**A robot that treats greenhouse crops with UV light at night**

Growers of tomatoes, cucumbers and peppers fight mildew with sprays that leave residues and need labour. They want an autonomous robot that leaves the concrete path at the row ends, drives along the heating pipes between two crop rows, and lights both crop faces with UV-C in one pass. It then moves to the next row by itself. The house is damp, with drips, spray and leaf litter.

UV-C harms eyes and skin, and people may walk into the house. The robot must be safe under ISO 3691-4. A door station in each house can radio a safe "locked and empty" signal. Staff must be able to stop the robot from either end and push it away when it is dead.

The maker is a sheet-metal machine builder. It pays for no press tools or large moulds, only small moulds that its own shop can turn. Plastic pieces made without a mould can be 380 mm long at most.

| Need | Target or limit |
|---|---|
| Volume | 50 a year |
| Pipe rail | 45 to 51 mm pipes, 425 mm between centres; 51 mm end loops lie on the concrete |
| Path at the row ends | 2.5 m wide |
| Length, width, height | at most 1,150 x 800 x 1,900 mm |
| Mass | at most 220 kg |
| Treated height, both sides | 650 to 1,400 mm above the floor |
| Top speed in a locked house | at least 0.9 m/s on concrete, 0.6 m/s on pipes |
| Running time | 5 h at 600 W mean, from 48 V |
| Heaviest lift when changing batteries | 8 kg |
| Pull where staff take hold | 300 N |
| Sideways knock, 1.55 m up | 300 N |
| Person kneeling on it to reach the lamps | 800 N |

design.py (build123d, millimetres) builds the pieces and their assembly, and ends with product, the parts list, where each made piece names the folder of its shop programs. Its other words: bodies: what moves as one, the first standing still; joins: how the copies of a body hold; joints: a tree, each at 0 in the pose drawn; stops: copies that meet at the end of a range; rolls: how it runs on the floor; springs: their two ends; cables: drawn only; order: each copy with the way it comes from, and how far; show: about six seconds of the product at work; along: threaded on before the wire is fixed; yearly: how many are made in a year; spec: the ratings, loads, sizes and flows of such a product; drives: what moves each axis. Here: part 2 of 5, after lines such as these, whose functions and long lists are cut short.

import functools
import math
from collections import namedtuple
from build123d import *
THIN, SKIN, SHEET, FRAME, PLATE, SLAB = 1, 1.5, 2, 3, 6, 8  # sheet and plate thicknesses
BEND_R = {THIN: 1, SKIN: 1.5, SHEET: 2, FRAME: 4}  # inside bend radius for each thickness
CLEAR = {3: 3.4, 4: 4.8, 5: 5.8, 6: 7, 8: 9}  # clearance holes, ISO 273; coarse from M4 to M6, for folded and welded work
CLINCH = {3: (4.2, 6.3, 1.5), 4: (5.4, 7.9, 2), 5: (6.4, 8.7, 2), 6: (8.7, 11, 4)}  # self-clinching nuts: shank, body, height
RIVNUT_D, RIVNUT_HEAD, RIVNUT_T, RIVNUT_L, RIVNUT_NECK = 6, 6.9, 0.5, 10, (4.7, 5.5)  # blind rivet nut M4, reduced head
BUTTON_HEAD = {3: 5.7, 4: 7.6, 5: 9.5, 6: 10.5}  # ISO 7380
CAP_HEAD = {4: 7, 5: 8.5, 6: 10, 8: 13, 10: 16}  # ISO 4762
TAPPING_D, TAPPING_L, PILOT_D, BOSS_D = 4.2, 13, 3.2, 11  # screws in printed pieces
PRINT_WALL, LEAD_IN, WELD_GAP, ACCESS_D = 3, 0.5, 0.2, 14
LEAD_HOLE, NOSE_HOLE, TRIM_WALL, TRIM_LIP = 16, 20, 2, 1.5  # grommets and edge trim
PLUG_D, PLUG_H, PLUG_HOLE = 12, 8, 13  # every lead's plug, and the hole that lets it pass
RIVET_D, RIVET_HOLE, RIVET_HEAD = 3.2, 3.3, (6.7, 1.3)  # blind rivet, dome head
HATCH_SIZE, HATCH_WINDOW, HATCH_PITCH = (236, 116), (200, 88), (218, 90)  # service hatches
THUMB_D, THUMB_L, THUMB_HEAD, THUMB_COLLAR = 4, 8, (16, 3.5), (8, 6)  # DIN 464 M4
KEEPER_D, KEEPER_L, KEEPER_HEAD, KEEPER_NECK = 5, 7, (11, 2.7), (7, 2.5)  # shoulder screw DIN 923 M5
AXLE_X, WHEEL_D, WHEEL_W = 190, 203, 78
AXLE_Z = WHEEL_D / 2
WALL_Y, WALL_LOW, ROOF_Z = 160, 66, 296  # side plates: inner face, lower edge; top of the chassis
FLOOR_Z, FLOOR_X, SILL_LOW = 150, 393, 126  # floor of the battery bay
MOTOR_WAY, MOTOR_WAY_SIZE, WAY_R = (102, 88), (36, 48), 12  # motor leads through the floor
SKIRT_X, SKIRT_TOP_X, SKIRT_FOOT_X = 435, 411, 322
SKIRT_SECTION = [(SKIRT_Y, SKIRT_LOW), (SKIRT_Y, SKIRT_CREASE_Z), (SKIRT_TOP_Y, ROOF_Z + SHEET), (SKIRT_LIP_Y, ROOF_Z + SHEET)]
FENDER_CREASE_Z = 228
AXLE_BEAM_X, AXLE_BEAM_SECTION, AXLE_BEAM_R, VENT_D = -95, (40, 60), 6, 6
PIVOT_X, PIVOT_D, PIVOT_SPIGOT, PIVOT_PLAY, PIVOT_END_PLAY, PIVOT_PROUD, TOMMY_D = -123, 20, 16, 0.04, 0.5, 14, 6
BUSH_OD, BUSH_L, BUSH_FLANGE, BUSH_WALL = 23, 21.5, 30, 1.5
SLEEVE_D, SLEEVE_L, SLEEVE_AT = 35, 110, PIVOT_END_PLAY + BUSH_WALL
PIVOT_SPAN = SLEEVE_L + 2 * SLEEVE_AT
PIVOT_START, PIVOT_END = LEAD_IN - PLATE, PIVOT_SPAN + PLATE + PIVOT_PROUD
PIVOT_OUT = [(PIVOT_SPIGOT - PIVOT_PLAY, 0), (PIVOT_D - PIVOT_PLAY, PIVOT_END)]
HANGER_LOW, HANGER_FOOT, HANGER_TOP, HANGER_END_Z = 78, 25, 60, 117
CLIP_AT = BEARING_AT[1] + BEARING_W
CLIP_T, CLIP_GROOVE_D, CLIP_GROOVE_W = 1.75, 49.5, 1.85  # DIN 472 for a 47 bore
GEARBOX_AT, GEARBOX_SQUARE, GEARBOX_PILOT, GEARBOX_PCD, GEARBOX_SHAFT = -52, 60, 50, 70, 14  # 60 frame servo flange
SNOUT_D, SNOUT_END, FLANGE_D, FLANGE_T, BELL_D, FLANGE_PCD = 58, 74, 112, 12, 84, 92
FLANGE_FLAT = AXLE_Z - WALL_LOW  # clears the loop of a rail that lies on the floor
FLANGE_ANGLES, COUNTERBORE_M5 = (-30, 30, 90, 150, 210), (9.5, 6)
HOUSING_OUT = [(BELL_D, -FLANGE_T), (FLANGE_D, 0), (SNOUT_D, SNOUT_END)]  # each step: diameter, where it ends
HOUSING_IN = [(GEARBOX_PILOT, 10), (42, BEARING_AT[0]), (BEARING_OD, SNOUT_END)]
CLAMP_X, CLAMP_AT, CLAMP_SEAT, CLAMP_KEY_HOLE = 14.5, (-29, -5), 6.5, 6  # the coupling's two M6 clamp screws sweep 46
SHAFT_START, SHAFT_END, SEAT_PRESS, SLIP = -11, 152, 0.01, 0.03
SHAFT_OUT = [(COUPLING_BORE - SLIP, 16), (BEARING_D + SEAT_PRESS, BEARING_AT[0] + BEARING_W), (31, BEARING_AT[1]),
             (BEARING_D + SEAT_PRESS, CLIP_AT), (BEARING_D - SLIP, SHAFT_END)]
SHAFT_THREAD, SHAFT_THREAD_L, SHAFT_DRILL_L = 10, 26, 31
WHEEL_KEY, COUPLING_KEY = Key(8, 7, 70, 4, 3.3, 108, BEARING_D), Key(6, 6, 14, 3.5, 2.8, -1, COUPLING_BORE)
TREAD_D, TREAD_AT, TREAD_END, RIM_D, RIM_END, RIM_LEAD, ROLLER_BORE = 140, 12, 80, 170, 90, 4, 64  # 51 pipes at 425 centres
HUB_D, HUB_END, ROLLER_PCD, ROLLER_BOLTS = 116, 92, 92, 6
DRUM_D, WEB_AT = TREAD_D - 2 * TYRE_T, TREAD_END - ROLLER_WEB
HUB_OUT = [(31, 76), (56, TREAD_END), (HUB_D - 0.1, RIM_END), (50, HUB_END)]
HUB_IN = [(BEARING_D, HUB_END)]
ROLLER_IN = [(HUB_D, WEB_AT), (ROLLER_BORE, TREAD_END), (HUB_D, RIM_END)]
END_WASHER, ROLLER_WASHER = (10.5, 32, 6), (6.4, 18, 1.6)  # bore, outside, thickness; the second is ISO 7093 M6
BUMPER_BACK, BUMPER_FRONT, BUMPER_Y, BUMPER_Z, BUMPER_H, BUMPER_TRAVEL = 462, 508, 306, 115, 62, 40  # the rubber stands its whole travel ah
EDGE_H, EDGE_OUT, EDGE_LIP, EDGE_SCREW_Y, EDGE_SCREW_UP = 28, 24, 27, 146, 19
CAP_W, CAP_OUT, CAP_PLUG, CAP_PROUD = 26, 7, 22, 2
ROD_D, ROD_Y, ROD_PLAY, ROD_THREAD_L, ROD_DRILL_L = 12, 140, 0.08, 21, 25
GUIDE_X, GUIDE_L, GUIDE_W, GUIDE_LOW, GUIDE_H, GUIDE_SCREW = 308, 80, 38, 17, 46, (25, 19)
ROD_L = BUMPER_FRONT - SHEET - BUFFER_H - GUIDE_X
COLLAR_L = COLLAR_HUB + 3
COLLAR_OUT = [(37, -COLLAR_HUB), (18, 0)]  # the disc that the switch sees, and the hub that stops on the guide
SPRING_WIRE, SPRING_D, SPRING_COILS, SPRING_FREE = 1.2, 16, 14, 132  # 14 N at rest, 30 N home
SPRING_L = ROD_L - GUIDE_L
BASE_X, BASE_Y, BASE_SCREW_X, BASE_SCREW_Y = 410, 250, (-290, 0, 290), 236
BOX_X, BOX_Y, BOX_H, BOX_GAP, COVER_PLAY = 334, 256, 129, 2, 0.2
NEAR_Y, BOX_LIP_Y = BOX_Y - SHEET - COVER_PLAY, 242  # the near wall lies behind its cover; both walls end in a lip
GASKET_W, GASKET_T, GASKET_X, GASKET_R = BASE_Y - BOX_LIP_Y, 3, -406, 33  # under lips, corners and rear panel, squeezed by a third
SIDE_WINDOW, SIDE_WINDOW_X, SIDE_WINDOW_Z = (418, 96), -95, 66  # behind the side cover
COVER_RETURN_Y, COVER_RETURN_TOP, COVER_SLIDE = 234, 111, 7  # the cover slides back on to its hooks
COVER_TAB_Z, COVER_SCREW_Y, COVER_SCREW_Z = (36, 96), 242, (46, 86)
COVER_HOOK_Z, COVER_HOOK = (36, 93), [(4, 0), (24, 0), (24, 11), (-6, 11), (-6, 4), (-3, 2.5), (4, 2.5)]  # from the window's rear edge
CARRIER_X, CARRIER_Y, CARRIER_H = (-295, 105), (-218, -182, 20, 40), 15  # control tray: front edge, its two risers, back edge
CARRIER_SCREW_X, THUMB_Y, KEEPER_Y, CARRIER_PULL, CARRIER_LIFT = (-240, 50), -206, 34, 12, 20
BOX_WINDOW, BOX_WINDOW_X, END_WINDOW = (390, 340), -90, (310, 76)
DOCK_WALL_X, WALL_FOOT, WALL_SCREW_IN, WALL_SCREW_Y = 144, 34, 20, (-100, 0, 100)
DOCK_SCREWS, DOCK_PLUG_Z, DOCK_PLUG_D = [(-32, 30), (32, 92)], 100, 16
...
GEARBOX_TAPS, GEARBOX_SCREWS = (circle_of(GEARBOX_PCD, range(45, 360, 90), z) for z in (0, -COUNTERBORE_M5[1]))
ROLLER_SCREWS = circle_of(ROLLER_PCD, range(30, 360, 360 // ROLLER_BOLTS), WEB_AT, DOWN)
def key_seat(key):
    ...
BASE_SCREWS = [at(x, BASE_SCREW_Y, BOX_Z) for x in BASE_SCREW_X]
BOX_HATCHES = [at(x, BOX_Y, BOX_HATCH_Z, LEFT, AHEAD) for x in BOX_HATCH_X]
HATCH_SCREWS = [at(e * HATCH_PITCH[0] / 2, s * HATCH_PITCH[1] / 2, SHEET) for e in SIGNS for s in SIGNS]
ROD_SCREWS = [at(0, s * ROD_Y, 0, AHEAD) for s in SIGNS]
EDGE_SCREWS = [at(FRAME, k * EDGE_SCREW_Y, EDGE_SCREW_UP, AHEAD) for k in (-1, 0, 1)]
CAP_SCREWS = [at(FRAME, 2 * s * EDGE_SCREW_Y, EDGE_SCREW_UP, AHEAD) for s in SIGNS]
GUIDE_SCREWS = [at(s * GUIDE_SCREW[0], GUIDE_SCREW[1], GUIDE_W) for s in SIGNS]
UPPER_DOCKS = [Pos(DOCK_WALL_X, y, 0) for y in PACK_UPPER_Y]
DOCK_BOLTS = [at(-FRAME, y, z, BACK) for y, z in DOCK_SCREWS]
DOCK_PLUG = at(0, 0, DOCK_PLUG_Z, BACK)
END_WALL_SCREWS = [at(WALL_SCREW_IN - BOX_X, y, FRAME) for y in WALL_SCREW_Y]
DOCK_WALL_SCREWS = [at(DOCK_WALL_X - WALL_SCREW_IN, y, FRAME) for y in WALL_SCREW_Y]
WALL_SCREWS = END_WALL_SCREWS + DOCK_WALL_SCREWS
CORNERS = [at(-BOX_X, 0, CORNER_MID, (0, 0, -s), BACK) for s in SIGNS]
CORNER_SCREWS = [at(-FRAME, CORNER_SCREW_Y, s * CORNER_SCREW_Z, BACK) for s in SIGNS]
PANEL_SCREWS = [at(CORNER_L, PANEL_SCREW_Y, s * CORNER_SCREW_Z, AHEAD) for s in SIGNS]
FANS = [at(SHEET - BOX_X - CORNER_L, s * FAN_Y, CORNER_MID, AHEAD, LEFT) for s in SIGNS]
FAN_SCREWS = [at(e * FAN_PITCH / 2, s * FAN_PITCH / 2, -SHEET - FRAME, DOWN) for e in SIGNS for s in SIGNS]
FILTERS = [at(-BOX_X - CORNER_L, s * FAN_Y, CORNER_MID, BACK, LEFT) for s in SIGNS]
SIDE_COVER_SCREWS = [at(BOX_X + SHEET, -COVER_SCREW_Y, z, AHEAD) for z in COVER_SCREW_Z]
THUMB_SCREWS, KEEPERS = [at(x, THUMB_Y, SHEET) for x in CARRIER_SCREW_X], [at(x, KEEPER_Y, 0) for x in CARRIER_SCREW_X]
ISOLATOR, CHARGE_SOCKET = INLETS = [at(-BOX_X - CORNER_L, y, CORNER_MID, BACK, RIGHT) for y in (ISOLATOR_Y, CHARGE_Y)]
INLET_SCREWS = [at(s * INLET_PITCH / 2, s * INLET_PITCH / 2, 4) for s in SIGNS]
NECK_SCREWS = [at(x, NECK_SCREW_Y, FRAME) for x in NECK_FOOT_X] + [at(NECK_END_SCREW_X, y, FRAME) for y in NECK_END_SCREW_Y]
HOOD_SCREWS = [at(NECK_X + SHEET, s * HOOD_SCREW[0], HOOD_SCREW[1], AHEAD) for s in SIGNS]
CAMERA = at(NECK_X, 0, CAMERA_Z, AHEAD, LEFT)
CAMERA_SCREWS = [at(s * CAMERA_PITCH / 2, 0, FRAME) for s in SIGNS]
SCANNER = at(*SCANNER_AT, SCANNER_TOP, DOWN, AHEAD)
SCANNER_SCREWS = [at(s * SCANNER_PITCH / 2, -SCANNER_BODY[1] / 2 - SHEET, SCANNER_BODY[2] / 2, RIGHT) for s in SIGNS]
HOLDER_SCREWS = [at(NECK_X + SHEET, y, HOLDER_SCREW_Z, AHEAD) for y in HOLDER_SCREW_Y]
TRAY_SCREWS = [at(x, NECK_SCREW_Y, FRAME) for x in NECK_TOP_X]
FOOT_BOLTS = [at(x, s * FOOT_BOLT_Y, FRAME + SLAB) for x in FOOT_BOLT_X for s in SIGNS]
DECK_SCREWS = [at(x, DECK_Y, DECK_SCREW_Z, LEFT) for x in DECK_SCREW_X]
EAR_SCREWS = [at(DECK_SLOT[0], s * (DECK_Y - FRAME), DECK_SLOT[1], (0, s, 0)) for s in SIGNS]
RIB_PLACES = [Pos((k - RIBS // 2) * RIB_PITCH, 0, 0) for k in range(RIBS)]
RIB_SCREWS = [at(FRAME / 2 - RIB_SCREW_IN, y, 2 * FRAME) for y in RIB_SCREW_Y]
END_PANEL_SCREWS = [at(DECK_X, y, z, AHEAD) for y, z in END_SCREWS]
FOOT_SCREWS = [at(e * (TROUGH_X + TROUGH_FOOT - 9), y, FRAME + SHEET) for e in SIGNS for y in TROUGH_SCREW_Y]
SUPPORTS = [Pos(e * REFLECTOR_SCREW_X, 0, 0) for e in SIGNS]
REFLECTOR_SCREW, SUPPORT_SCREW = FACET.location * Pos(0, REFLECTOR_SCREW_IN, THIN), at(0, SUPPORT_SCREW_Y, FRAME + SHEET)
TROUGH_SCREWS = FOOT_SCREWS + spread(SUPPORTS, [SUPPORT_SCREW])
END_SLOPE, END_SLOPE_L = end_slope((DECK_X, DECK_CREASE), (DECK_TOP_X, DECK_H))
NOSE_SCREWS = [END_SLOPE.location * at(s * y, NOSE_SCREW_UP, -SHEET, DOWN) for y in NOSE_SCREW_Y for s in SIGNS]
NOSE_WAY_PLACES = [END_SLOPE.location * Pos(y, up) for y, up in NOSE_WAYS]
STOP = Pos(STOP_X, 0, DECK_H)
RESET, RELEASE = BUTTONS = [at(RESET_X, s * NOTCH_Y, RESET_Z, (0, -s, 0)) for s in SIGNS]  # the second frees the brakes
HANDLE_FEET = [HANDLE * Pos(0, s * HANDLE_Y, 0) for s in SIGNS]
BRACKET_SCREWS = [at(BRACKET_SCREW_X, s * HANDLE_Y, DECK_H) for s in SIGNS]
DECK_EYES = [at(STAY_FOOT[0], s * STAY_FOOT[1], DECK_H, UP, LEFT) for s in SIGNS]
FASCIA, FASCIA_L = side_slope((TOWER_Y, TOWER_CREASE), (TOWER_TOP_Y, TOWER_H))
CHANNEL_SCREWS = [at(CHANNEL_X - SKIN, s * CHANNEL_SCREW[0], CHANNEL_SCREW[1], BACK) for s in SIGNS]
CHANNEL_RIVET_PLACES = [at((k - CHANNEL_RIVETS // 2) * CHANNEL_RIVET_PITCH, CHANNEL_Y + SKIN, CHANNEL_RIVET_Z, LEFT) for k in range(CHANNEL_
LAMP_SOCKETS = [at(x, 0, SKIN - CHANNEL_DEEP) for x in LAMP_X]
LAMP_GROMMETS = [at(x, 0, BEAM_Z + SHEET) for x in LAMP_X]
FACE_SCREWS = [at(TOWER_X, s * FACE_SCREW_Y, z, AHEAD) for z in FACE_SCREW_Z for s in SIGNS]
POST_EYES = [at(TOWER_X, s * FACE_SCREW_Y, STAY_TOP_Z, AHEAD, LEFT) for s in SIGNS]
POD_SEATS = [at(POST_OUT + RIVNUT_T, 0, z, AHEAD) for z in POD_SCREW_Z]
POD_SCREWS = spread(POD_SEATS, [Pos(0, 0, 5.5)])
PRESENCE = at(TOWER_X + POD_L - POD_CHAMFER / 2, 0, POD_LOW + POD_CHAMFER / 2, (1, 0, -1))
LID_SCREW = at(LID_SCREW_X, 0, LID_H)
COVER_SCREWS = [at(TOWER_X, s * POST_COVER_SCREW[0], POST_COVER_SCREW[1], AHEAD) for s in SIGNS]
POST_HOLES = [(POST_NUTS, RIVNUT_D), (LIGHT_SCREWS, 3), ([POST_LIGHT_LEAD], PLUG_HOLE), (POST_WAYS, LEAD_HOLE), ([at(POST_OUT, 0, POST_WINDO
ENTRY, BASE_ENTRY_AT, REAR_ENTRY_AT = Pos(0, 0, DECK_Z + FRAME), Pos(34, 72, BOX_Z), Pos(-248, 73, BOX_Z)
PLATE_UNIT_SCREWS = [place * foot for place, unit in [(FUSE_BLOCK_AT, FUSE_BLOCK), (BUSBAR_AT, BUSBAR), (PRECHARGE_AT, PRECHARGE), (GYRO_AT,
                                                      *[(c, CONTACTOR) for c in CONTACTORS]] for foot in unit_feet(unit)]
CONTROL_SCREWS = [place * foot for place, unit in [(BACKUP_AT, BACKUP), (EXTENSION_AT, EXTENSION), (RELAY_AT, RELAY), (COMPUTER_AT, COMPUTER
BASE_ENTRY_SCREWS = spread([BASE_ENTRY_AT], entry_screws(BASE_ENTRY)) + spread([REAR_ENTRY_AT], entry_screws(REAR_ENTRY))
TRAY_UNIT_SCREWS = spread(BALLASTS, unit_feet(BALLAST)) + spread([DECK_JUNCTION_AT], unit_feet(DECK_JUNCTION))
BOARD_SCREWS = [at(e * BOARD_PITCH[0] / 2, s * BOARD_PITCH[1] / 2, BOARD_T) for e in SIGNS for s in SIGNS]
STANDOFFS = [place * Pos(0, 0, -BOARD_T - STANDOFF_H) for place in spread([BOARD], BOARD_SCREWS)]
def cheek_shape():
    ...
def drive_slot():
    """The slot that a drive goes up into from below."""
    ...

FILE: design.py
def make_fender_end():
    _, crease, shoulder, _ = inset(SKIRT_SECTION, SHEET + WELD_GAP)
    inner = WALL_Y + PLATE + 1
    section = [(SKIRT_X, FLOOR_Z), (SKIRT_X, FENDER_CREASE_Z), (SKIRT_TOP_X, shoulder[1])]
    slope, length = end_slope(*section[1:])
    with BuildPart() as end:
        fold(FRONT.offset(-(inner + crease[0]) / 2), section, SHEET, (crease[0] - inner) / 2)
        with BuildSketch(slope.offset(1)) as corner:
            start = length * (crease[1] - FENDER_CREASE_Z) / (shoulder[1] - FENDER_CREASE_Z)
            Polygon((crease[0], start), (crease[0], length), (shoulder[0], length), align=None)
        extrude(corner.sketch, amount=PLATE, dir=-slope.z_dir, mode=Mode.SUBTRACT)
    return end.part


def make_fender_end_mirrored():
    with BuildPart() as end:
        add(mirror(make_fender_end(), Plane.YZ, mode=Mode.PRIVATE))
    return end.part


# ================================================================ rear axle
def make_axle_beam():
    with BuildPart() as beam:
        with BuildSketch(FRONT):
            with Locations((AXLE_BEAM_X, AXLE_Z)):
                RectangleRounded(*AXLE_BEAM_SECTION, AXLE_BEAM_R)
            offset(amount=-FRAME, mode=Mode.SUBTRACT)
        extrude(amount=WALL_Y, both=True)
        holes([PIVOT], SLEEVE_D + 2 * WELD_GAP, PIVOT_SPAN)
    return beam.part


def make_axle_cheek():
    with BuildPart() as cheek:
        with BuildSketch(FRONT.offset(-WALL_Y - PLATE)):
            add(cheek_shape())
            with Locations((-AXLE_X, WALL_LOW)):
                add(drive_slot(), mode=Mode.SUBTRACT)
        extrude(amount=PLATE)
        holes(spread([REAR_LEFT], FLANGE_SCREWS), CLEAR[6])
        holes([at(AXLE_BEAM_X, WALL_Y, AXLE_Z - AXLE_BEAM_SECTION[1] / 2 + FRAME + VENT_D, LEFT)], VENT_D)
    return cheek.part


def make_pivot_sleeve():
    with BuildPart() as sleeve:
        Cylinder(SLEEVE_D / 2, SLEEVE_L, align=ON)
        Hole(BUSH_OD / 2)
        chamfer(sleeve.edges().filter_by(GeomType.CIRCLE).group_by(SortBy.RADIUS)[0], BUSH_WALL)
    return sleeve.part


def make_pivot_pin():
    with BuildPart() as pin:
        turn(stepped(PIVOT_START, PIVOT_OUT))
        tapped_end(at(0, 0, PIVOT_START, DOWN), SHAFT_THREAD, 1.5, SHAFT_THREAD_L, SHAFT_DRILL_L)
        holes([TOMMY_HOLE], TOMMY_D, PIVOT_D)
    return pin.part


def hanger(x, side, bore):
    """A plate under the floor that carries one end of the pin."""
    with BuildPart() as plate:
        with BuildSketch(Plane.YZ.offset(x)):
            Polygon(*mirrored([(HANGER_FOOT, HANGER_LOW), *side]), align=None)
        extrude(amount=PLATE)
        holes([at(x, 0, AXLE_Z, AHEAD)], bore)
    return plate.part


def make_rear_hanger():
    return hanger(PIVOT_X - PLATE, [(HANGER_TOP, HANGER_END_Z), (HANGER_TOP, FLOOR_Z - FRAME)], PIVOT_SPIGOT)


def make_front_hanger():
    return hanger(PIVOT_X + PIVOT_SPAN, [(WALL_Y, HANGER_END_Z), (WALL_Y, FLOOR_Z - FRAME)], PIVOT_D)


# ================================================================ drives
def make_axle_housing():
    with BuildPart() as housing:
        turn(stepped(GEARBOX_AT, HOUSING_OUT), stepped(GEARBOX_AT, HOUSING_IN, True))
        with Locations((0, 0, CLIP_AT)):
            Cylinder(CLIP_GROOVE_D / 2, CLIP_GROOVE_W, align=ON, mode=Mode.SUBTRACT)
        split(bisect_by=FRONT.offset(FLANGE_FLAT), keep=Keep.BOTTOM)
        holes(FLANGE_SCREWS, 6, PLATE + FLANGE_T)
        holes(GEARBOX_SCREWS, CLEAR[5], -GEARBOX_AT)
        with Locations(*GEARBOX_SCREWS):
            Cylinder(COUNTERBORE_M5[0] / 2, COUNTERBORE_M5[1], align=ON, mode=Mode.SUBTRACT)
        with Locations(*CLAMP_SCREWS):  # for the key that tightens the coupling; they drain the housing too
            Cylinder(CLAMP_KEY_HOLE / 2, FLANGE_D / 2, align=ON, mode=Mode.SUBTRACT)
    return housing.part


def make_wheel_shaft():
    with BuildPart() as shaft:
        turn(stepped(SHAFT_START, SHAFT_OUT))
        tapped_end(Pos(0, 0, SHAFT_END), SHAFT_THREAD, 1.5, SHAFT_THREAD_L, SHAFT_DRILL_L)
        for key in (WHEEL_KEY, COUPLING_KEY):
            with BuildSketch(Plane(key_seat(key))):
                SlotOverall(key.length, key.width)
            extrude(amount=key.height, mode=Mode.SUBTRACT)
    return shaft.part


def make_wheel_hub():
    with BuildPart() as hub:
        turn(stepped(CLIP_AT, HUB_OUT), stepped(CLIP_AT, HUB_IN, True))
        hub_keyway(WHEEL_KEY, CLIP_AT, HUB_END)
        holes(ROLLER_SCREWS, 6, RIM_END)
    return hub.part


def roller_outline():
    drum, rim = DRUM_D / 2, RIM_D / 2
    return [(drum - LEAD_IN, TREAD_AT), (drum, TREAD_AT + LEAD_IN), (drum, TREAD_END), (TREAD_D / 2, TREAD_END),
            (rim, TREAD_END + RIM_LEAD), (rim, RIM_END - 1), (rim - 1, RIM_END)]


def make_rail_roller():
    with BuildPart() as roller:
        turn(roller_outline(), stepped(TREAD_AT, ROLLER_IN, True))
        holes(ROLLER_SCREWS, CLEAR[6], RIM_END - WEB_AT)
    return roller.part


def make_roller_tyre():
    """Polyurethane of 92 Shore A, moulded on the roller: it grips a steel pipe with 0.5 or more."""
    tread, drum = TREAD_D / 2, DRUM_D / 2
    with BuildPart() as tyre:
        turn([(tread - 2, TREAD_AT + LEAD_IN), (tread, TREAD_AT + LEAD_IN + 2), (tread, TREAD_END)], [(drum, TREAD_AT + LEAD_IN), (drum, TREAD_END)])
    return tyre.part


def make_wheel_washer():
    bore, outside, thick = END_WASHER
    with BuildPart() as washer:
        turn(stepped(0, [(outside, thick)]))
        Hole(bore / 2)
    return washer.part


# ================================================================ bumpers
def make_bumper_bar():
    back, high = BUMPER_BACK - BUMPER_FRONT, BUMPER_H / 2
    with BuildPart() as bar:
        fold(FRONT, [(back, -high), (0, -high), (0, high), (back, high)], SHEET, BUMPER_Y)
        holes(ROD_SCREWS, CLEAR[6])
        holes(EDGE_SCREWS + CAP_SCREWS, CLEAR[4])
    return bar.part


def make_bumper_cap():
    back, high = BUMPER_BACK - BUMPER_FRONT, BUMPER_H / 2
    with BuildPart() as cap:
        with BuildSketch() as outline:
            with Locations(((back + CAP_OUT) / 2, 0)):
                RectangleRounded(CAP_OUT - back, BUMPER_H + 2 * CAP_PROUD, 4)
            with Locations((EDGE_OUT - EDGE_H / 2, 0)):
                Circle(EDGE_H / 2 + 1)
        extrude(amount=CAP_W)
        fillet(cap.edges().group_by(Axis.Z)[-1], 2)
        with BuildSketch():  # plug in the bar's end
            with Locations(((back - SHEET) / 2, 0)):
                RectangleRounded(-back - SHEET - 0.6, BUMPER_H - 2 * SHEET - 0.2, 3)
        extrude(amount=-CAP_PLUG)
        chamfer(cap.edges().group_by(Axis.Z)[0], 1)
        with Locations(((back - SHEET) / 2, 0, CAP_W - PRINT_WALL)):
            Box(-back - 4 * PRINT_WALL, EDGE_H, CAP_W + CAP_PLUG, align=UNDER, mode=Mode.SUBTRACT)
        holes([at(0, s * EDGE_SCREW_UP, 2 * EDGE_SCREW_Y - BUMPER_Y, AHEAD) for s in SIGNS], PILOT_D, TAPPING_L)
    return cap.part


def make_bumper_rod():
    with BuildPart() as rod:
        turn(stepped(0, [(ROD_D - ROD_PLAY, ROD_L)]))
        for end in (Pos(0, 0, ROD_L), Rot(180, 0, 0)):
            tapped_end(end, 6, 1, ROD_THREAD_L, ROD_DRILL_L)
    return rod.part


def make_stop_collar():
    with BuildPart() as collar:
        turn(stepped(-COLLAR_L, COLLAR_OUT))
        Hole(CLEAR[6] / 2)
    return collar.part


def make_bumper_guide():
    with BuildPart() as guide:
        with Locations((0, -GUIDE_LOW, 0)):
            Box(GUIDE_L, GUIDE_H, GUIDE_W, align=(Align.CENTER, Align.MIN, Align.MIN))
        holes([at(0, 0, WALL_Y - ROD_Y, AHEAD)], ROD_D, GUIDE_L)
        chamfer(guide.edges().filter_by(GeomType.CIRCLE), LEAD_IN)
        holes(GUIDE_SCREWS, CLEAR[5], GUIDE_W)
    return guide.part


def make_bumper_spring():
    with BuildPart() as spring:
        Cylinder(SPRING_D / 2, SPRING_L, align=ON)
        Hole(SPRING_D / 2 - SPRING_WIRE)
    return spring.part


# ================================================================ middle box and neck
def make_base_plate():
    with BuildPart() as plate:
        with BuildSketch(Plane.XY.offset(ROOF_Z)) as outline:
            Rectangle(2 * BASE_X, 2 * BASE_Y)
            fillet(outline.vertices().group_by(Axis.X)[0], CORNER_R)
            fillet(outline.vertices().group_by(Axis.X)[-1], 6)
        extrude(amount=SLAB)
        windows([BASE_ENTRY_AT], BASE_ENTRY.way, 3)
        windows([REAR_ENTRY_AT], REAR_ENTRY.way, 3)
        holes(BASE_ENTRY_SCREWS, 5, SLAB + ENTRY_H)
        holes(spread(BOTH, BASE_SCREWS), CLEAR[6])
        holes(spread([ON_BOX], WALL_SCREWS), 8, SLAB + FRAME)
        holes(PLATE_UNIT_SCREWS, 4, SLAB + UNIT_FOOT_T)
        holes(spread([ON_BOX], THUMB_SCREWS), THUMB_D, SLAB + SHEET)
        holes(spread([ON_BOX], KEEPERS), KEEPER_D)
    return plate.part


def make_middle_box():
    low, high = COVER_TAB_Z
    with BuildPart() as box:
        fold(Plane.YZ, [(BOX_LIP_Y, BOX_GAP), (BOX_Y, BOX_GAP), (BOX_Y, BOX_H), (-NEAR_Y, BOX_H), (-NEAR_Y, BOX_GAP), (-BOX_LIP_Y, BOX_GAP)], SHEET, BOX_X)
        with BuildSketch(Plane.XY.offset(BOX_H)):
            with Locations((BOX_WINDOW_X, 0)):
                RectangleRounded(*BOX_WINDOW, 20)
        extrude(amount=-SHEET, mode=Mode.SUBTRACT)
        with Locations((BOX_X, -NEAR_Y, 0)):  # room for the bend of the side cover's return
            Box(2 * (BEND_R[SHEET] + LEAD_IN), 2 * (NEAR_Y - COVER_RETURN_Y), COVER_RETURN_TOP + SHEET, align=ON, mode=Mode.SUBTRACT)
        with Locations((BOX_X, -NEAR_Y, (low + high) / 2)):  # a tab for the side cover's screws, between two reliefs
            Box(6 * SHEET, PLATE, high - low + 2 * SHEET, mode=Mode.SUBTRACT)
        fold(Plane.XY.offset((low + high) / 2), [(BOX_X - 4 * SHEET, -NEAR_Y), (BOX_X, -NEAR_Y), (BOX_X, -COVER_RETURN_Y)], SHEET, (high - low) / 2)
        holes(SIDE_COVER_SCREWS, CLINCH[4][0])
        windows([at(SIDE_WINDOW_X, -NEAR_Y, SIDE_WINDOW_Z, RIGHT, AHEAD)], SIDE_WINDOW, WAY_R)
        windows(BOX_HATCHES, HATCH_WINDOW, WAY_R)
        holes(spread(BOX_HATCHES, HATCH_SCREWS), CLINCH[5][0])
        holes(WALL_SCREWS, ACCESS_D, BOX_H)
        holes(spread([Pos(0, 0, BOX_H)], spread(BOTH, NECK_SCREWS)), CLINCH[6][0])
    return box.part


def make_side_cover():
    """The box's whole near face: it laps over the top, hooks in at the rear and is screwed through its return at the front."""
    top, rear, front = BOX_H + COVER_PLAY + SHEET, LEAD_IN - BOX_X, BOX_X - 2 * SHEET
    with BuildPart() as cover:
        fold(Plane.YZ.offset((rear + front) / 2), [(-NECK_Y - 1, top), (-BOX_Y, top), (-BOX_Y, BOX_GAP)], SHEET, (front - rear) / 2)
        fold(Plane.XY.offset((BOX_GAP + COVER_RETURN_TOP) / 2), [(front - SHEET, -BOX_Y), (BOX_X + SHEET, -BOX_Y), (BOX_X + SHEET, -COVER_RETURN_Y)],
             SHEET, (COVER_RETURN_TOP - BOX_GAP) / 2)
        holes(SIDE_COVER_SCREWS, CLEAR[4])
    return cover.part


def make_cover_hook():
    with BuildPart() as hook:
        with BuildSketch():
            Polygon(*COVER_HOOK, align=None)
        extrude(amount=FRAME)
    return hook.part


def make_control_tray():
    """Its back foot slides under two shoulder screws, and two thumb screws hold its front foot."""
    (x0, x1), (front, near, far, back) = CARRIER_X, CARRIER_Y
    with BuildPart() as tray:
        fold(Plane.YZ.offset((x0 + x1) / 2), [(back, SHEET), (far, SHEET), (far, CARRIER_H), (near, CARRIER_H), (near, SHEET), (front, SHEET)], SHEET, (x1 - x0) / 2)
        with BuildSketch():
            with Locations(*[(x, back) for x in CARRIER_SCREW_X]):
                SlotCenterToCenter(2 * (back - KEEPER_Y), KEEPER_NECK[0] + LEAD_IN, rotation=90)
                Rectangle(KEEPER_NECK[0] + 1, KEEPER_NECK[0] + 1, rotation=45)  # lead-in
        extrude(amount=SHEET, mode=Mode.SUBTRACT)
        holes(THUMB_SCREWS, CLEAR[THUMB_D])
        holes(spread([ON_BOX.inverse()], CONTROL_SCREWS), CLINCH[4][0])
        holes(spread([ON_BOX.inverse()], STANDOFFS), CLINCH[3][0])
    return tray.part


def box_wall(x, way):
    """A cross wall whose outer face lies at x; its foot points along way."""
    top, lip, bend = BOX_H - SHEET, BOX_LIP_Y - LEAD_IN, BEND_R[FRAME] + FRAME + LEAD_IN
    far, near = (y - SHEET - WELD_GAP for y in (BOX_Y, NEAR_Y))
    fold(FRONT.offset((near - far) / 2), [(x, top), (x, 0), (x + way * WALL_FOOT, 0)][::way], FRAME, (near + far) / 2)
    with BuildSketch(Plane.YZ.offset(x)) as corners:  # for the box's bends and lips
        for s, half in zip(SIGNS, (far, near)):
            Polygon((s * half, top), (s * (half - FRAME), top), (s * half, top - FRAME), align=None)
            Polygon((s * half, 0), (s * half, bend), (s * lip, bend), (s * lip, 0), align=None)
    extrude(corners.sketch, amount=WALL_FOOT, both=True, mode=Mode.SUBTRACT)


def make_end_wall():
    with BuildPart() as wall:
        box_wall(-BOX_X, 1)
        holes(END_WALL_SCREWS, CLEAR[8])
        holes(spread(CORNERS, CORNER_SCREWS), CLEAR[4])
        windows([at(-BOX_X, 0, CORNER_MID, BACK, LEFT)], END_WINDOW, WAY_R)  # for air, leads and a hand
    return wall.part


def make_dock_wall():
    with BuildPart() as wall:
        box_wall(DOCK_WALL_X, -1)
        holes(DOCK_WALL_SCREWS, CLEAR[8])
        holes(spread(UPPER_DOCKS, DOCK_BOLTS), CLEAR[4])
        holes(spread(UPPER_DOCKS, [DOCK_PLUG]), DOCK_PLUG_D + 4)
    return wall.part


def make_box_corner():
    with BuildPart() as corner:
        with BuildSketch() as plan:
            with Locations((0, CORNER_Y)):
                Rectangle(CORNER_L, BOX_Y - CORNER_Y, align=Align.MIN)
            fillet(plan.vertices().sort_by_distance((CORNER_L, BOX_Y, 0))[0], CORNER_R)
        extrude(amount=BOX_H / 2, both=True)
        fillet([e for e in corner.edges() if abs(e.center().Z) > BOX_H / 2 - 1 and e.center().X > 1 and e.center().Y > CORNER_Y + 1], 6)
        offset(amount=-PRINT_WALL, openings=[corner.faces().sort_by(Axis.X)[0], corner.faces().sort_by(Axis.Y)[0]], kind=Kind.INTERSECTION)
        with Locations(*[(0, CORNER_SCREW_Y - BOSS_D / 2, s * CORNER_SCREW_Z) for s in SIGNS]):  # screw blocks
            Box(TAPPING_L + 5, BOX_Y - CORNER_SCREW_Y + BOSS_D / 2 - 1, BOSS_D, align=(Align.MIN, Align.MIN, Align.CENTER))
        with Locations(*[(CORNER_L - SHEET, CORNER_Y - CORNER_TAB, s * CORNER_SCREW_Z) for s in SIGNS]):
            Box(TAPPING_L, CORNER_TAB + 14, 20, align=(Align.MAX, Align.MIN, Align.CENTER))
        holes(CORNER_SCREWS + PANEL_SCREWS, PILOT_D, TAPPING_L + 3)
    return corner.part


def make_box_end():
    face = -BOX_X - CORNER_L
    with BuildPart() as panel:
        fold(FRONT, [(-BOX_X - LEAD_IN, BOX_H), (face, BOX_H), (face, BOX_GAP)], SHEET, CORNER_Y - LEAD_IN)
        holes(spread(CORNERS, PANEL_SCREWS), CLEAR[4])
        holes(INLETS, INLET_D + 1)
        holes(spread(INLETS, INLET_SCREWS), CLINCH[4][0])
        holes(spread(FANS, FAN_SCREWS), CLEAR[4])
        holes(FILTERS, FAN_HOLE)
    return panel.part

def make_neck_side():
    inner = NECK_Y - NECK_FLANGE
    with BuildPart() as side:
        fold(Plane.YZ, [(inner, 0), (NECK_Y, 0), (NECK_Y, NECK_H), (inner, NECK_H)], FRAME, NECK_X - FRAME - LEAD_IN)
        with BuildSketch(FRONT.offset(-NECK_Y)):
            with Locations((VENT_X, NECK_H / 2)), GridLocations(VENT_PITCH, 0, VENTS, 1):
                SlotOverall(*VENT_SIZE, rotation=90 - VENT_LEAN)
        extrude(amount=FRAME, mode=Mode.SUBTRACT)
        feet = NECK_SCREWS[:len(NECK_FOOT_X)]
        holes(feet, CLEAR[6])
        holes(spread([Pos(0, 0, NECK_H - FRAME)], feet), ACCESS_D - 2)
        holes(spread([Pos(0, 0, NECK_H)], TRAY_SCREWS), CLINCH[6][0])
    return side.part


def make_neck_end():
    shelf, relief, slot = NECK_H - FRAME, BEND_R[FRAME] + FRAME + 2, SCANNER_SLOT[1]
    foot = NECK_Y - NECK_FLANGE - 2
    with BuildPart() as end:
        fold(FRONT, [(NECK_X - NECK_FLANGE, 0), (NECK_X, 0), (NECK_X, shelf), (SHELF_X, shelf)], FRAME, NECK_Y)
        with BuildSketch(Plane.XY.offset(shelf)):
            with Locations((SHELF_X, 0)):
                RectangleRounded(SHELF_X - NECK_X - relief, SHELF_Y, 4, align=(Align.MAX, Align.MIN))
        extrude(amount=FRAME)
        # The foot ends at the neck's sides and the shelf at the scanner; the wall runs on straight there and closes the corners
        for y, s, z in ((foot, 1, 0), (foot, -1, 0), (slot, -1, NECK_H - relief)):
            with Locations((NECK_X, s * (y + NECK_Y) / 2, z)):
                Box(2 * (SHELF_X - NECK_X), NECK_Y - y, relief, align=ON, mode=Mode.SUBTRACT)
            with Locations((NECK_X - FRAME / 2, s * (y + FRAME + NECK_Y) / 2, z)):
                Box(FRAME, NECK_Y - y - FRAME, relief, align=ON)
        holes(NECK_SCREWS[len(NECK_FOOT_X):], CLEAR[6])
        holes(spread([Pos(0, 0, NECK_H)], FOOT_BOLTS), CLEAR[8], SLAB + 3 * FRAME)
        holes(HOOD_SCREWS + HOLDER_SCREWS + spread([CAMERA], CAMERA_SCREWS), CLINCH[4][0])
        holes(spread([Pos(0, 0, NECK_H)], spread(BOTH, FOOT_SCREWS)), CLINCH[5][1] + 2, 3 * FRAME)
        holes([CAMERA], PLUG_HOLE)
    return end.part


def make_scanner_holder():
    """Slides out with its scanner, once the deck's end is off."""
    side, (low, high) = SCANNER_AT[1] + SCANNER_BODY[1] / 2, HOLDER_LOW
    with BuildPart() as holder:
        fold(Plane.XY.offset((low + high) / 2), [(NECK_X, HOLDER_Y), (NECK_X, side), (HOLDER_OUTLINE[1][0], side)], SHEET, (high - low) / 2)
        with BuildSketch(FRONT.offset(-side - SHEET)):
            Polygon(*HOLDER_OUTLINE, align=None)
        extrude(amount=SHEET)
        holes(HOLDER_SCREWS + spread([SCANNER], SCANNER_SCREWS), CLEAR[4])
    return holder.part


def make_battery_hood():
    start = NECK_X + 3 * SHEET
    with BuildPart() as hood:
        fold(FRONT, [(NECK_X, HOOD_FLANGE_H), (NECK_X, 0), (HOOD_X, 0)], SHEET, HOOD_FLANGE_Y)
        fold(Plane.YZ.offset((start + HOOD_X) / 2), mirrored([(BOX_Y, SHEET - HOOD_LIP), (BOX_Y, SHEET)]), SHEET, (HOOD_X - start) / 2)
        holes(HOOD_SCREWS, CLEAR[4])
    return hood.part


# ================================================================ deck
def make_deck_tray():
    x, y = DECK_X - SHEET, DECK_Y - FRAME
    slot, inner, outer, high = SCANNER_SLOT
    with BuildPart() as tray:
        fold(Plane.YZ, [(-y, TRAY_SIDE_H), (-y, 0), (y, 0), (y, TRAY_SIDE_H)], FRAME, x - TRAY_RELIEF)
        fold(FRONT, [(-x, TRAY_END_H), (-x, 0), (x, 0), (x, TRAY_END_H)], FRAME, TRAY_END_Y)
        with Locations(*[(e * DECK_SLOT[0], s * (y - FRAME / 2), TRAY_SIDE_H) for e in SIGNS for s in SIGNS]):  # ears behind the cover's slots
            Box(2 * EAR_L, FRAME, DECK_SLOT[1] + EAR_H / 2 - TRAY_SIDE_H, align=ON)
        windows([Pos(0, 0, FRAME)], DECK_ENTRY.way, 3)
        with Locations(*BOTH), Locations((slot, -outer, 0)):
            Box(DECK_X - slot, outer - inner, high, align=Align.MIN, mode=Mode.SUBTRACT)
        holes([Pos(e * DRAIN_AT[0], s * DRAIN_AT[1]) for e in SIGNS for s in SIGNS], DRAIN_D)
        holes(spread(BOTH, TRAY_SCREWS), CLEAR[6])
        holes(spread(BOTH, FOOT_BOLTS), CLEAR[8], SLAB + FRAME)
        holes(spread(BOTH, EAR_SCREWS), CLEAR[5])
        holes(spread(BOTH, DECK_SCREWS + END_PANEL_SCREWS + TROUGH_SCREWS + spread(RIB_PLACES, RIB_SCREWS)), CLINCH[5][0])
        holes(entry_screws(DECK_ENTRY), CLINCH[5][0], ENTRY_H)
        holes(spread([ON_DECK.inverse()], TRAY_UNIT_SCREWS), CLINCH[4][0])
    return tray.part


def make_deck_cover():
    slope, length = side_slope(*DECK_SIDE[1:])
    top = length * (TROUGH_TOP - DECK_CREASE) / (DECK_H - DECK_CREASE)
    window = [(DECK_Y + 5, TROUGH_LOW), *[tuple(slope.from_local_coords((0, top, out)))[1:] for out in (5, -10)], (DECK_Y - 10, TROUGH_LOW)]
    window.insert(1, (DECK_Y + 5, DECK_CREASE + 5))
    with BuildPart() as cover:
        fold(Plane.YZ, mirrored(DECK_SIDE), FRAME, DECK_X - LEAD_IN)
        for side in BOTH:
            trim_slope(Plane(side * slope.location), length, DECK_X - LEAD_IN, DECK_TOP_X - LEAD_IN, DECK_Y + 20, start=3)
        with BuildSketch(Plane.YZ):
            Polygon(*window, align=None)
            mirror(about=Plane.YZ)
        extrude(amount=TROUGH_X, both=True, mode=Mode.SUBTRACT)
        with BuildSketch(Plane.XY.offset(DECK_H)):
            RectangleRounded(2 * TOWER_X - 1, 2 * OPENING_Y, 2)
            RectangleRounded(2 * LIGHT_NOTCH[0], LIGHT_NOTCH[1], 2)
            with GridLocations(2 * HANDLE_X - 1, 2 * HANDLE_Y, 2, 2):
                SlotOverall(*HANDLE_HOLE)
        extrude(amount=-FRAME, mode=Mode.SUBTRACT)
        with BuildSketch(FRONT):
            with Locations(*[(e * DECK_SLOT[0], DECK_SLOT[1]) for e in SIGNS]):
                SlotOverall(*DECK_SLOT_SIZE)
        extrude(amount=DECK_Y, both=True, mode=Mode.SUBTRACT)
        holes(spread(BOTH, DECK_SCREWS + BRACKET_SCREWS), CLEAR[5])
        holes(spread(BOTH, DECK_EYES), CLINCH[4][0])
    return cover.part


def make_deck_rib():
    """Stands on the tray, over the neck's side, and reaches round the reflector to the cover."""
    (f0, f1), (t0, t1), face = RIB_FOOT_Y, RIB_TOP_Y, FRAME / 2
    low, high, top = 4 * FRAME, DECK_H - 4 * FRAME, DECK_H - FRAME
    with BuildPart() as rib:
        fold(FRONT.offset(-(f0 + f1) / 2), [(face - RIB_FOOT, FRAME), (face, FRAME), (face, low + 1)], FRAME, (f1 - f0) / 2)
        fold(FRONT.offset(-(t0 + t1) / 2), [(RIB_TOP - face, top), (-face, top), (-face, high - 1)], FRAME, (t1 - t0) / 2)
        with BuildSketch(Plane.YZ):
            Polygon((f0, low), (f1, low), *RIB_OUTER, (t1, high), (t0, high), *RIB_INNER, align=None)
        extrude(amount=face, both=True)
        holes(RIB_SCREWS, CLEAR[5])
    return rib.part


def make_deck_end():
    room = inset(DECK_SIDE + [(0, DECK_H)], FRAME + LEAD_IN)
    length, ear = END_SLOPE_L - FRAME - 1, DECK_Y - 2 * FRAME
    with BuildPart() as panel:
        fold(FRONT, [(DECK_X, END_LOW), (DECK_X, DECK_CREASE), tuple(END_SLOPE.from_local_coords((0, length, 0)))[::2]], SHEET, room[0][0] - LEAD_IN)
        trim_slope(END_SLOPE, length + 3, room[0][0] - LEAD_IN, room[2][0] - 1, 10, start=1)
        with BuildSketch(Plane.YZ.offset(DECK_X)):  # the camera looks out under this notch
            Polygon(*mirrored([(END_NOTCH[0] / 2 + END_NOTCH[1], END_LOW), (END_NOTCH[0] / 2, END_LOW + END_NOTCH[1])]), align=None)
        extrude(amount=-SHEET, mode=Mode.SUBTRACT)
        with Locations(*[(DECK_X, s * DECK_Y, DECK_SLOT[1]) for s in SIGNS]):  # relief round the two ears
            Box(SLAB, 2 * (DECK_Y - ear + 2 * SHEET + 1), EAR_H + 2 * SHEET, mode=Mode.SUBTRACT)
        fold(Plane.XY.offset(DECK_SLOT[1]), [(DECK_SLOT[0] - EAR_L, -ear), (DECK_X, -ear), (DECK_X, ear), (DECK_SLOT[0] - EAR_L, ear)], SHEET, EAR_H / 2)
        holes(EAR_SCREWS, CLINCH[5][0])
        holes(END_PANEL_SCREWS, CLEAR[5])
        holes(NOSE_SCREWS, CLEAR[4])
        holes(NOSE_WAY_PLACES, NOSE_HOLE + 0.2)
    return panel.part


def make_reflector():
    with BuildPart() as reflector:
        fold(Plane.YZ, REFLECTOR_SECTION, THIN, TROUGH_X)
        holes(spread(SUPPORTS, [REFLECTOR_SCREW]), CLEAR[4], FRAME)
    return reflector.part


def make_reflector_bracket():
    (y0, z0), (y1, z1) = REFLECTOR_SECTION[3:5]
    knee = (SUPPORT_Y, z0 + (z1 - z0) * (SUPPORT_Y - y0) / (y1 - y0))
    with BuildPart() as bracket:
        fold(Plane.YZ, [(y1 - 2, z1 - 2 * (z1 - z0) / (y1 - y0)), knee, (SUPPORT_Y, FRAME + SHEET), (SUPPORT_Y - SUPPORT_FOOT, FRAME + SHEET)], SHEET, SUPPORT_W / 2)
        holes([REFLECTOR_SCREW], CLEAR[4], PLATE)
        holes([SUPPORT_SCREW], CLEAR[5])
    return bracket.part


def trough_end(e, hole):
    x, (y0, _), (y1, _) = e * TROUGH_X, *TROUGH_END_OUTLINE[:2]
    upright = FRAME + BEND_R[SHEET] + SHEET + 4
    with BuildPart() as end:
        fold(FRONT.offset(-(y0 + y1) / 2), [(x, upright + 2), (x, FRAME), (x + e * TROUGH_FOOT, FRAME)][::e], SHEET, (y1 - y0) / 2)
        with BuildSketch(Plane.YZ.offset(x)) as outline:
            Polygon((y0, upright), (y1, upright), *TROUGH_END_OUTLINE[2:], align=None)
        extrude(outline.sketch, amount=SHEET, dir=(e, 0, 0))
        holes([at(x, *TROUGH_LAMP_AT, AHEAD)], hole)
        holes(FOOT_SCREWS, CLEAR[5])
    return end.part


def make_trough_socket_end():
    return trough_end(1, SOCKET_NECK + 0.4)


def make_trough_grommet_end():
    return trough_end(-1, GROMMET_HOLE)


@functools.cache
def nose_loft(wall):
    """The nose's outer body, or with a wall the room inside it."""
    foot = DECK_X + (DECK_TOP_X - DECK_X) * (NOSE_LOW - DECK_CREASE) / (DECK_H - DECK_CREASE)
    front = wall + NOSE_LIGHT_T if wall else 0
    with BuildPart() as body:
        for y, chin, tip, crest in sorted({(s * y, *rest) for y, *rest in NOSE_ROWS for s in SIGNS}):
            with BuildSketch(FRONT.offset(-y)):
                Polygon((foot - 4 * wall, NOSE_LOW + wall), (chin - front, NOSE_LOW + wall), (tip - front, NOSE_TIP_Z), (tip - 3 - front, DECK_H - 2 - wall),
                        (NOSE_CREST_X - front, crest - wall), (DECK_TOP_X + wall, crest - wall), (DECK_TOP_X + wall, DECK_H - wall),
                        *([(DECK_TOP_X - wall, DECK_H - wall)] if wall else []), align=None)
        loft()
    return body.part


def light_band(more):
    """What lies in front of the floor of the light's groove."""
    (low, high), half = NOSE_LIGHT_Z, NOSE_LIGHT_Y + more
    with BuildPart() as band:
        with BuildSketch(Plane.YZ.offset(DECK_X)):
            Polygon(*mirrored([(half, low - more), (half - NOSE_LIGHT_TAPER, high + more)]), align=None)
        extrude(amount=80)
        add(Pos(-NOSE_LIGHT_T, 0, 0) * nose_loft(0), mode=Mode.SUBTRACT)
    return band.part


@functools.cache
def whole_nose():
    slope, _ = side_slope(*DECK_SIDE[1:])
    with BuildPart() as room:  # hollow but for bosses, end walls and the seat of the stop button
        add(nose_loft(PRINT_WALL))
        Box(4 * DECK_X, 2 * (NOSE_SCREW_Y[-1] + BOSS_D), 4 * DECK_H, mode=Mode.INTERSECT)
        with Locations(*NOSE_SCREWS):
            Cylinder(BOSS_D / 2, 80, align=UNDER, mode=Mode.SUBTRACT)
        with Locations((NOTCH_X + PRINT_WALL, 0, DECK_H - STOP_SEAT)):
            Box(60, 2 * (NOTCH_Y + PRINT_WALL), 30, align=(Align.MAX, Align.CENTER, Align.MIN), mode=Mode.SUBTRACT)
        with Locations(*[(DECK_X, s * NOSE_JOINT_Y, DECK_H) for s in SIGNS]):
            Box(200, 2 * PRINT_WALL, 200, mode=Mode.SUBTRACT)
    with BuildPart() as nose:
        add(nose_loft(0))
        add(room.part, mode=Mode.SUBTRACT)
        add(light_band(WELD_GAP), mode=Mode.SUBTRACT)
        for side in (slope, Plane(Rot(0, 0, 180) * slope.location)):
            split(bisect_by=side, keep=Keep.BOTTOM)
        with BuildSketch(Plane.XY.offset(DECK_H)):
            with Locations((NOTCH_X, 0)):
                RectangleRounded(60, 2 * NOTCH_Y, 8, align=(Align.MAX, Align.CENTER))
        extrude(amount=30, mode=Mode.SUBTRACT)
        holes([STOP], STOP_D + 0.4, STOP_SEAT + 1)
        holes(BUTTONS, RESET_D + 0.4, PRINT_WALL + 1)
        holes(spread(BUTTONS, [Pos(0, 0, -PRINT_WALL - 5)]), RESET_D + 2, 5)
        holes(NOSE_SCREWS, PILOT_D, TAPPING_L + 3)
        holes(NOSE_WAY_PLACES[1:2], PLUG_HOLE, 60)
    return nose.part


def nose_between(y0, y1):
    with BuildPart() as part:
        add(whole_nose())
        with Locations((DECK_X, y0, DECK_H)):
            Box(200, y1 - y0, 200, align=(Align.CENTER, Align.MIN, Align.CENTER), mode=Mode.INTERSECT)
    return part.part


def make_nose():
    return nose_between(WELD_GAP - NOSE_JOINT_Y, NOSE_JOINT_Y - WELD_GAP)


def make_nose_corner_left():
    return nose_between(NOSE_JOINT_Y, DECK_Y)


def make_nose_corner_right():
    return nose_between(-DECK_Y, -NOSE_JOINT_Y)


def make_handle():
    high = HANDLE_UP + HANDLE_DOWN
    with BuildPart() as handle:
        with BuildLine(Plane.YZ) as path:
            FilletPolyline((-HANDLE_Y, 0), (-HANDLE_Y, high), (HANDLE_Y, high), (HANDLE_Y, 0), radius=HANDLE_R)
        with BuildSketch(Plane((0, -HANDLE_Y, 0))):
            Circle(HANDLE_D / 2)
            Circle(HANDLE_D / 2 - HANDLE_WALL, mode=Mode.SUBTRACT)
        sweep(path=path.line)
    return handle.part


def make_handle_bracket():
    """A stirrup square to the handle's leg, welded to the cover on both sides of it and bolted at its outer end."""
    sin, cos = math.sin(math.radians(HANDLE_LEAN)), math.cos(math.radians(HANDLE_LEAN))
    drop = HANDLE_DOWN * cos - FRAME
    knee, top, flat = Vector(-drop / sin, 0), Vector(BRACKET_TIP, (drop + BRACKET_TIP * sin) / cos), Vector(cos, sin) * BRACKET_FLAT
    with BuildPart() as bracket:
        fold(FRONT, [(p.X, p.Y) for p in (top + flat, top, Vector(BRACKET_TIP, 0), knee, knee - flat)], FRAME, BRACKET_W / 2)
        holes([Location()], CLEAR[6])
        holes([HANDLE_FEET[0].inverse() * BRACKET_SCREWS[0]], CLEAR[5])
    return bracket.part


# ================================================================ lamp frame
def make_post():
    with BuildPart() as post:
        with BuildSketch(Plane(((POST_IN + POST_OUT) / 2, 0, POST_LOW))):
            RectangleRounded(*POST_SECTION, POST_R)
            offset(amount=-POST_WALL, mode=Mode.SUBTRACT)
        extrude(amount=POST_TOP - POST_LOW)
        for places, d in POST_HOLES:
            holes(places, d)
    return post.part


def make_post_cover():
    low, high = POST_COVER_Z
    with BuildPart() as cover:
        with BuildSketch(Plane.YZ.offset(TOWER_X - SKIN)):
            with Locations((0, (low + high) / 2)):
                RectangleRounded(POST_COVER_W, high - low, 2)
        extrude(amount=SKIN)
        holes(COVER_SCREWS, CLEAR[4])
    return cover.part


def make_post_foot():
    with BuildPart() as foot:
        with BuildSketch(Plane((sum(FOOT_X) / 2, 0, FRAME))):
            RectangleRounded(FOOT_X[1] - FOOT_X[0], 2 * FOOT_Y, 6)
            with Locations(((FOOT_X[0] - FOOT_X[1]) / 2, 0)):
                SlotOverall(2 * FOOT_DRAIN_L, FOOT_DRAIN_W, mode=Mode.SUBTRACT)
        extrude(amount=SLAB)
        holes(FOOT_BOLTS, CLEAR[8])
    return foot.part


def make_top_beam():
    with BuildPart() as beam:
        fold(Plane.YZ, mirrored([(-BEAM_Y, BEAM_Z + BEAM_H), (-BEAM_Y, BEAM_Z)]), SHEET, POST_IN)
        holes(LAMP_GROMMETS, GROMMET_HOLE)
    return beam.part


def make_lamp_channel():
    with BuildPart() as channel:
        fold(Plane.YZ, mirrored([(-CHANNEL_Y, 0), (-CHANNEL_Y, -CHANNEL_DEEP)]), SKIN, CHANNEL_X - 3 * SKIN)
        fold(FRONT, mirrored([(-CHANNEL_X, CHANNEL_TAB[1]), (-CHANNEL_X, -CHANNEL_DEEP)]), SKIN, CHANNEL_TAB[0] / 2)
        holes(LAMP_SOCKETS, SOCKET_NECK + 0.4)
        holes(spread(BOTH, CHANNEL_SCREWS), CLEAR[4])
        holes(spread(BOTH, CHANNEL_RIVET_PLACES), RIVET_HOLE)
    return channel.part


def make_face_frame():
    lap, high = tuple(FASCIA.from_local_coords((0, FASCIA_LAP, 0)))[1:], TOWER_CREASE - RETURN_RELIEF
    with BuildPart() as frame:
        fold(Plane.YZ, [(TOWER_Y, 0), (TOWER_Y, TOWER_CREASE), lap], SKIN, TOWER_X - 2 * SKIN - 1)
        fold(Plane.XY.offset(high / 2), mirrored([(TOWER_X, RETURN_Y), (TOWER_X, TOWER_Y)]), SKIN, high / 2)
        with Locations((0, TOWER_Y, 0)):
            Box(2 * WINDOW_X, 10, 2 * WINDOW_H, mode=Mode.SUBTRACT)
        holes(spread(BOTH, FACE_SCREWS + POST_EYES), CLEAR[4])
    return frame.part


def make_fascia():
    across = Plane(FASCIA.from_local_coords((0, FASCIA_L / 2, SKIN)), x_dir=AHEAD, z_dir=FASCIA.y_dir)
    with BuildPart() as fascia:
        fold(across, mirrored([(TOWER_X, -RETURN_TOP), (TOWER_X, 0)]), SKIN, FASCIA_L / 2)
        split(bisect_by=Plane.XY.offset(TOWER_CREASE - RETURN_RELIEF + LEAD_IN))
    return fascia.part


def make_top_lid():
    with BuildPart() as lid:
        fold(Plane.YZ, mirrored([(TOWER_TOP_Y, LID_LOW), (LID_TOP_Y, LID_H)]), SHEET, LID_X)
        holes(spread(BOTH, [LID_SCREW]), CLEAR[4])
    return lid.part


def pod_body(wall):
    with BuildPart() as body:
        with BuildSketch(Plane((TOWER_X, 0, POD_LOW + wall))) as plan:
            Polygon((0, wall - POD_Y), (POD_L - wall, wall - POD_FRONT_Y), (POD_L - wall, POD_FRONT_Y - wall), (0, POD_Y - wall), align=None)
            fillet(plan.vertices().group_by(Axis.X)[-1], POD_R - wall)
        extrude(amount=POD_TOP - POD_LOW - 2 * wall)
        split(bisect_by=Plane(PRESENCE).offset(-wall), keep=Keep.BOTTOM)
    return body.part


def make_sensor_pod():
    under = LID_H - SHEET
    with BuildPart() as tongue:  # closes the lid's end and takes its screw
        with BuildSketch(Plane.YZ.offset(TOWER_X - POD_TONGUE)):
            Polygon(*mirrored([(TOWER_TOP_Y - 5, TOWER_H + LEAD_IN), (LID_TOP_Y - 3, under)]), align=None)
        extrude(amount=POD_TONGUE + 8)
        with Locations((TOWER_X, 0, POD_TOP - 1)):
            Box(8, 2 * TOWER_TOP_Y - 10, TOWER_H - POD_TOP + 1.5, align=(Align.MIN, Align.CENTER, Align.MIN))
        split(bisect_by=end_slope((TOWER_X + 8, POD_TOP), (LID_X + 2, under))[0], keep=Keep.BOTTOM)
    with BuildPart() as pod:
        add(pod_body(0))
        chamfer([e for e in pod.edges().group_by(Axis.Z)[-1] if e.center().X > TOWER_X + 1], 1.5)
        add(pod_body(PRINT_WALL), mode=Mode.SUBTRACT)
        add(tongue.part)
        with Locations(*POD_SEATS):
            Cylinder(ACCESS_D / 2, POD_L, align=ON)
        with Locations(*POD_SCREWS):
            Cylinder(CAP_HEAD[4] / 2 + 1, POD_L, align=ON, mode=Mode.SUBTRACT)
        holes(POD_SCREWS, CLEAR[4])
        holes([PRESENCE], STOP_D + 0.4, PRINT_WALL + 1)
        holes([LID_SCREW], PILOT_D, TAPPING_L + 5)
    return pod.part


def make_control_board():
    with BuildPart() as board:
        with BuildSketch():
            RectangleRounded(*BOARD_SIZE, 3)
        extrude(amount=BOARD_T)
        holes(BOARD_SCREWS, BOARD_HOLE)
    return board.part


# ================================================================ bought fastenings
def make_button_screw(d, length):
    r, high = BUTTON_HEAD[d] / 2, 0.55 * d
    with BuildPart() as screw:
        with BuildSketch(FRONT):
            with BuildLine():
                Polyline((0.4 * d, high), (0, high), (0, -length), (d / 2, -length), (d / 2, 0), (r, 0), (r, 0.08 * d))
                RadiusArc((r, 0.08 * d), (0.4 * d, high), -r)
            make_face()
        revolve(axis=Axis.Z)
        with BuildSketch(Plane.XY.offset(high)):
            RegularPolygon(0.35 * d, 6)
        extrude(amount=-0.3 * d, mode=Mode.SUBTRACT)
    return screw.part


def make_cap_screw(d, length):
    with BuildPart() as screw:
        Cylinder(CAP_HEAD[d] / 2, d, align=ON)
        Cylinder(d / 2, length, align=UNDER)
        with BuildSketch(Plane.XY.offset(d)):
            RegularPolygon(0.45 * d, 6)
        extrude(amount=-d / 2, mode=Mode.SUBTRACT)
    return screw.part


def make_tapping_screw():
    with BuildPart() as screw:
        turn([(0.4, -TAPPING_L), (TAPPING_D / 2, 3.4 - TAPPING_L), (TAPPING_D / 2, 0), (4, 0), (4, 2), (2.6, 3.5)])
    return screw.part


def make_thumb_screw():
    (head, thick), (collar, high) = THUMB_HEAD, THUMB_COLLAR
    with BuildPart() as screw:
        turn([(THUMB_D / 2, -THUMB_L), (THUMB_D / 2, 0), (collar / 2, 0), (collar / 2, high), (head / 2, high), (head / 2, high + thick)])
    return screw.part


def make_shoulder_screw():
    (head, thick), (neck, high) = KEEPER_HEAD, KEEPER_NECK
    with BuildPart() as screw:
        turn([(KEEPER_D / 2, -KEEPER_L), (KEEPER_D / 2, 0), (neck / 2, 0), (neck / 2, high), (head / 2, high), (head / 2, high + thick)])
        with Locations((0, 0, high + thick)):
            Box(head, 1.2, thick, mode=Mode.SUBTRACT)
    return screw.part


def make_nut(d, flats, high):
    with BuildPart() as nut:
        with BuildSketch():
            RegularPolygon(flats / 2, 6, major_radius=False)
        extrude(amount=high)
        Hole(d / 2)
    return nut.part


def make_ring(bore, outside, high):
    with BuildPart() as ring:
        Cylinder(outside / 2, high, align=ON)
        Hole(bore / 2)
    return ring.part


def make_clinch_nut(d):
    shank, body, high = CLINCH[d]
    with BuildPart() as nut:
        Cylinder(body / 2, high, align=ON)
        Cylinder(shank / 2, 0.9, align=UNDER)
        Hole(d / 2)
    return nut.part


def make_standoff():
    with BuildPart() as standoff:
        add(make_nut(3, 5.5, STANDOFF_H))
        Cylinder(1.5, 3, align=ON)
        Cylinder(1.5, 6, align=UNDER)
    return standoff.part


def make_eye_bolt():
    with BuildPart() as eye:
        Cylinder(4, 3, align=ON)
        Cylinder(2, 12, align=UNDER)
        with Locations((0, 0, 8)):
            Torus(5.5, 1.5, rotation=(90, 0, 0))
    return eye.part


def make_key(key):
    with BuildPart() as bar:
        with BuildSketch():
            SlotOverall(key.length, key.width)
        extrude(amount=key.height)
    return bar.part


def make_rivet_nut():
    with BuildPart() as nut:
        Cylinder(RIVNUT_HEAD / 2, RIVNUT_T, align=ON)
        Cylinder(RIVNUT_D / 2, RIVNUT_L, align=UNDER)
        Hole(2)
        holes([Location()], *RIVNUT_NECK)
    return nut.part


def make_blind_rivet(grip):
    """As set, with the stump of its mandrel."""
    r, (head, crown) = RIVET_D / 2, RIVET_HEAD
    with BuildPart() as rivet:
        turn([(r, -grip - RIVET_D), (1.4 * r, -grip - r / 2), (r, -grip), (r, 0), (head / 2, 0), (head / 2, crown / 3), (r, crown)])
        holes([Pos(0, 0, crown), Pos(0, 0, -grip - RIVET_D)], 2, 0.8)
    return rivet.part


def make_channel_seal():
    lip = SEAL_GAP + SEAL_SQUEEZE
    with BuildPart() as seal:
        with BuildSketch(Plane.YZ):
            with Locations((CHANNEL_Y, 0)):
                Rectangle(SKIN, SEAL_H, align=(Align.MIN, Align.MAX))
                Rectangle(lip, SEAL_LIP, align=(Align.MIN, Align.MAX))
        extrude(amount=CHANNEL_X - 3 * SKIN, both=True)
        holes(CHANNEL_RIVET_PLACES, RIVET_HOLE)
    return seal.part


def make_cable_entry(entry):
    with BuildPart() as frame:
        with BuildSketch():
            RectangleRounded(*entry.size, 6)
        extrude(amount=ENTRY_H)
        holes(entry_screws(entry), CLEAR[5], ENTRY_H)
        for x, y, d in entry.leads:
            holes([Pos(x, y)], d, ENTRY_H)
    return frame.part


def make_box_gasket():
    """Tape that runs from the dock wall along one side, round the rear and back; drawn before it is squeezed."""
    with BuildPart() as gasket:
        with BuildSketch():
            RectangleRounded(-2 * GASKET_X, 2 * BASE_Y, GASKET_R)
            offset(amount=-GASKET_W, mode=Mode.SUBTRACT)
        extrude(amount=GASKET_T)
        split(bisect_by=Plane.YZ.offset(DOCK_WALL_X), keep=Keep.BOTTOM)
    return gasket.part


def make_vent_screen():
    with BuildPart() as screen:
        Box(*SCREEN_SIZE, align=ON)
    return screen.part
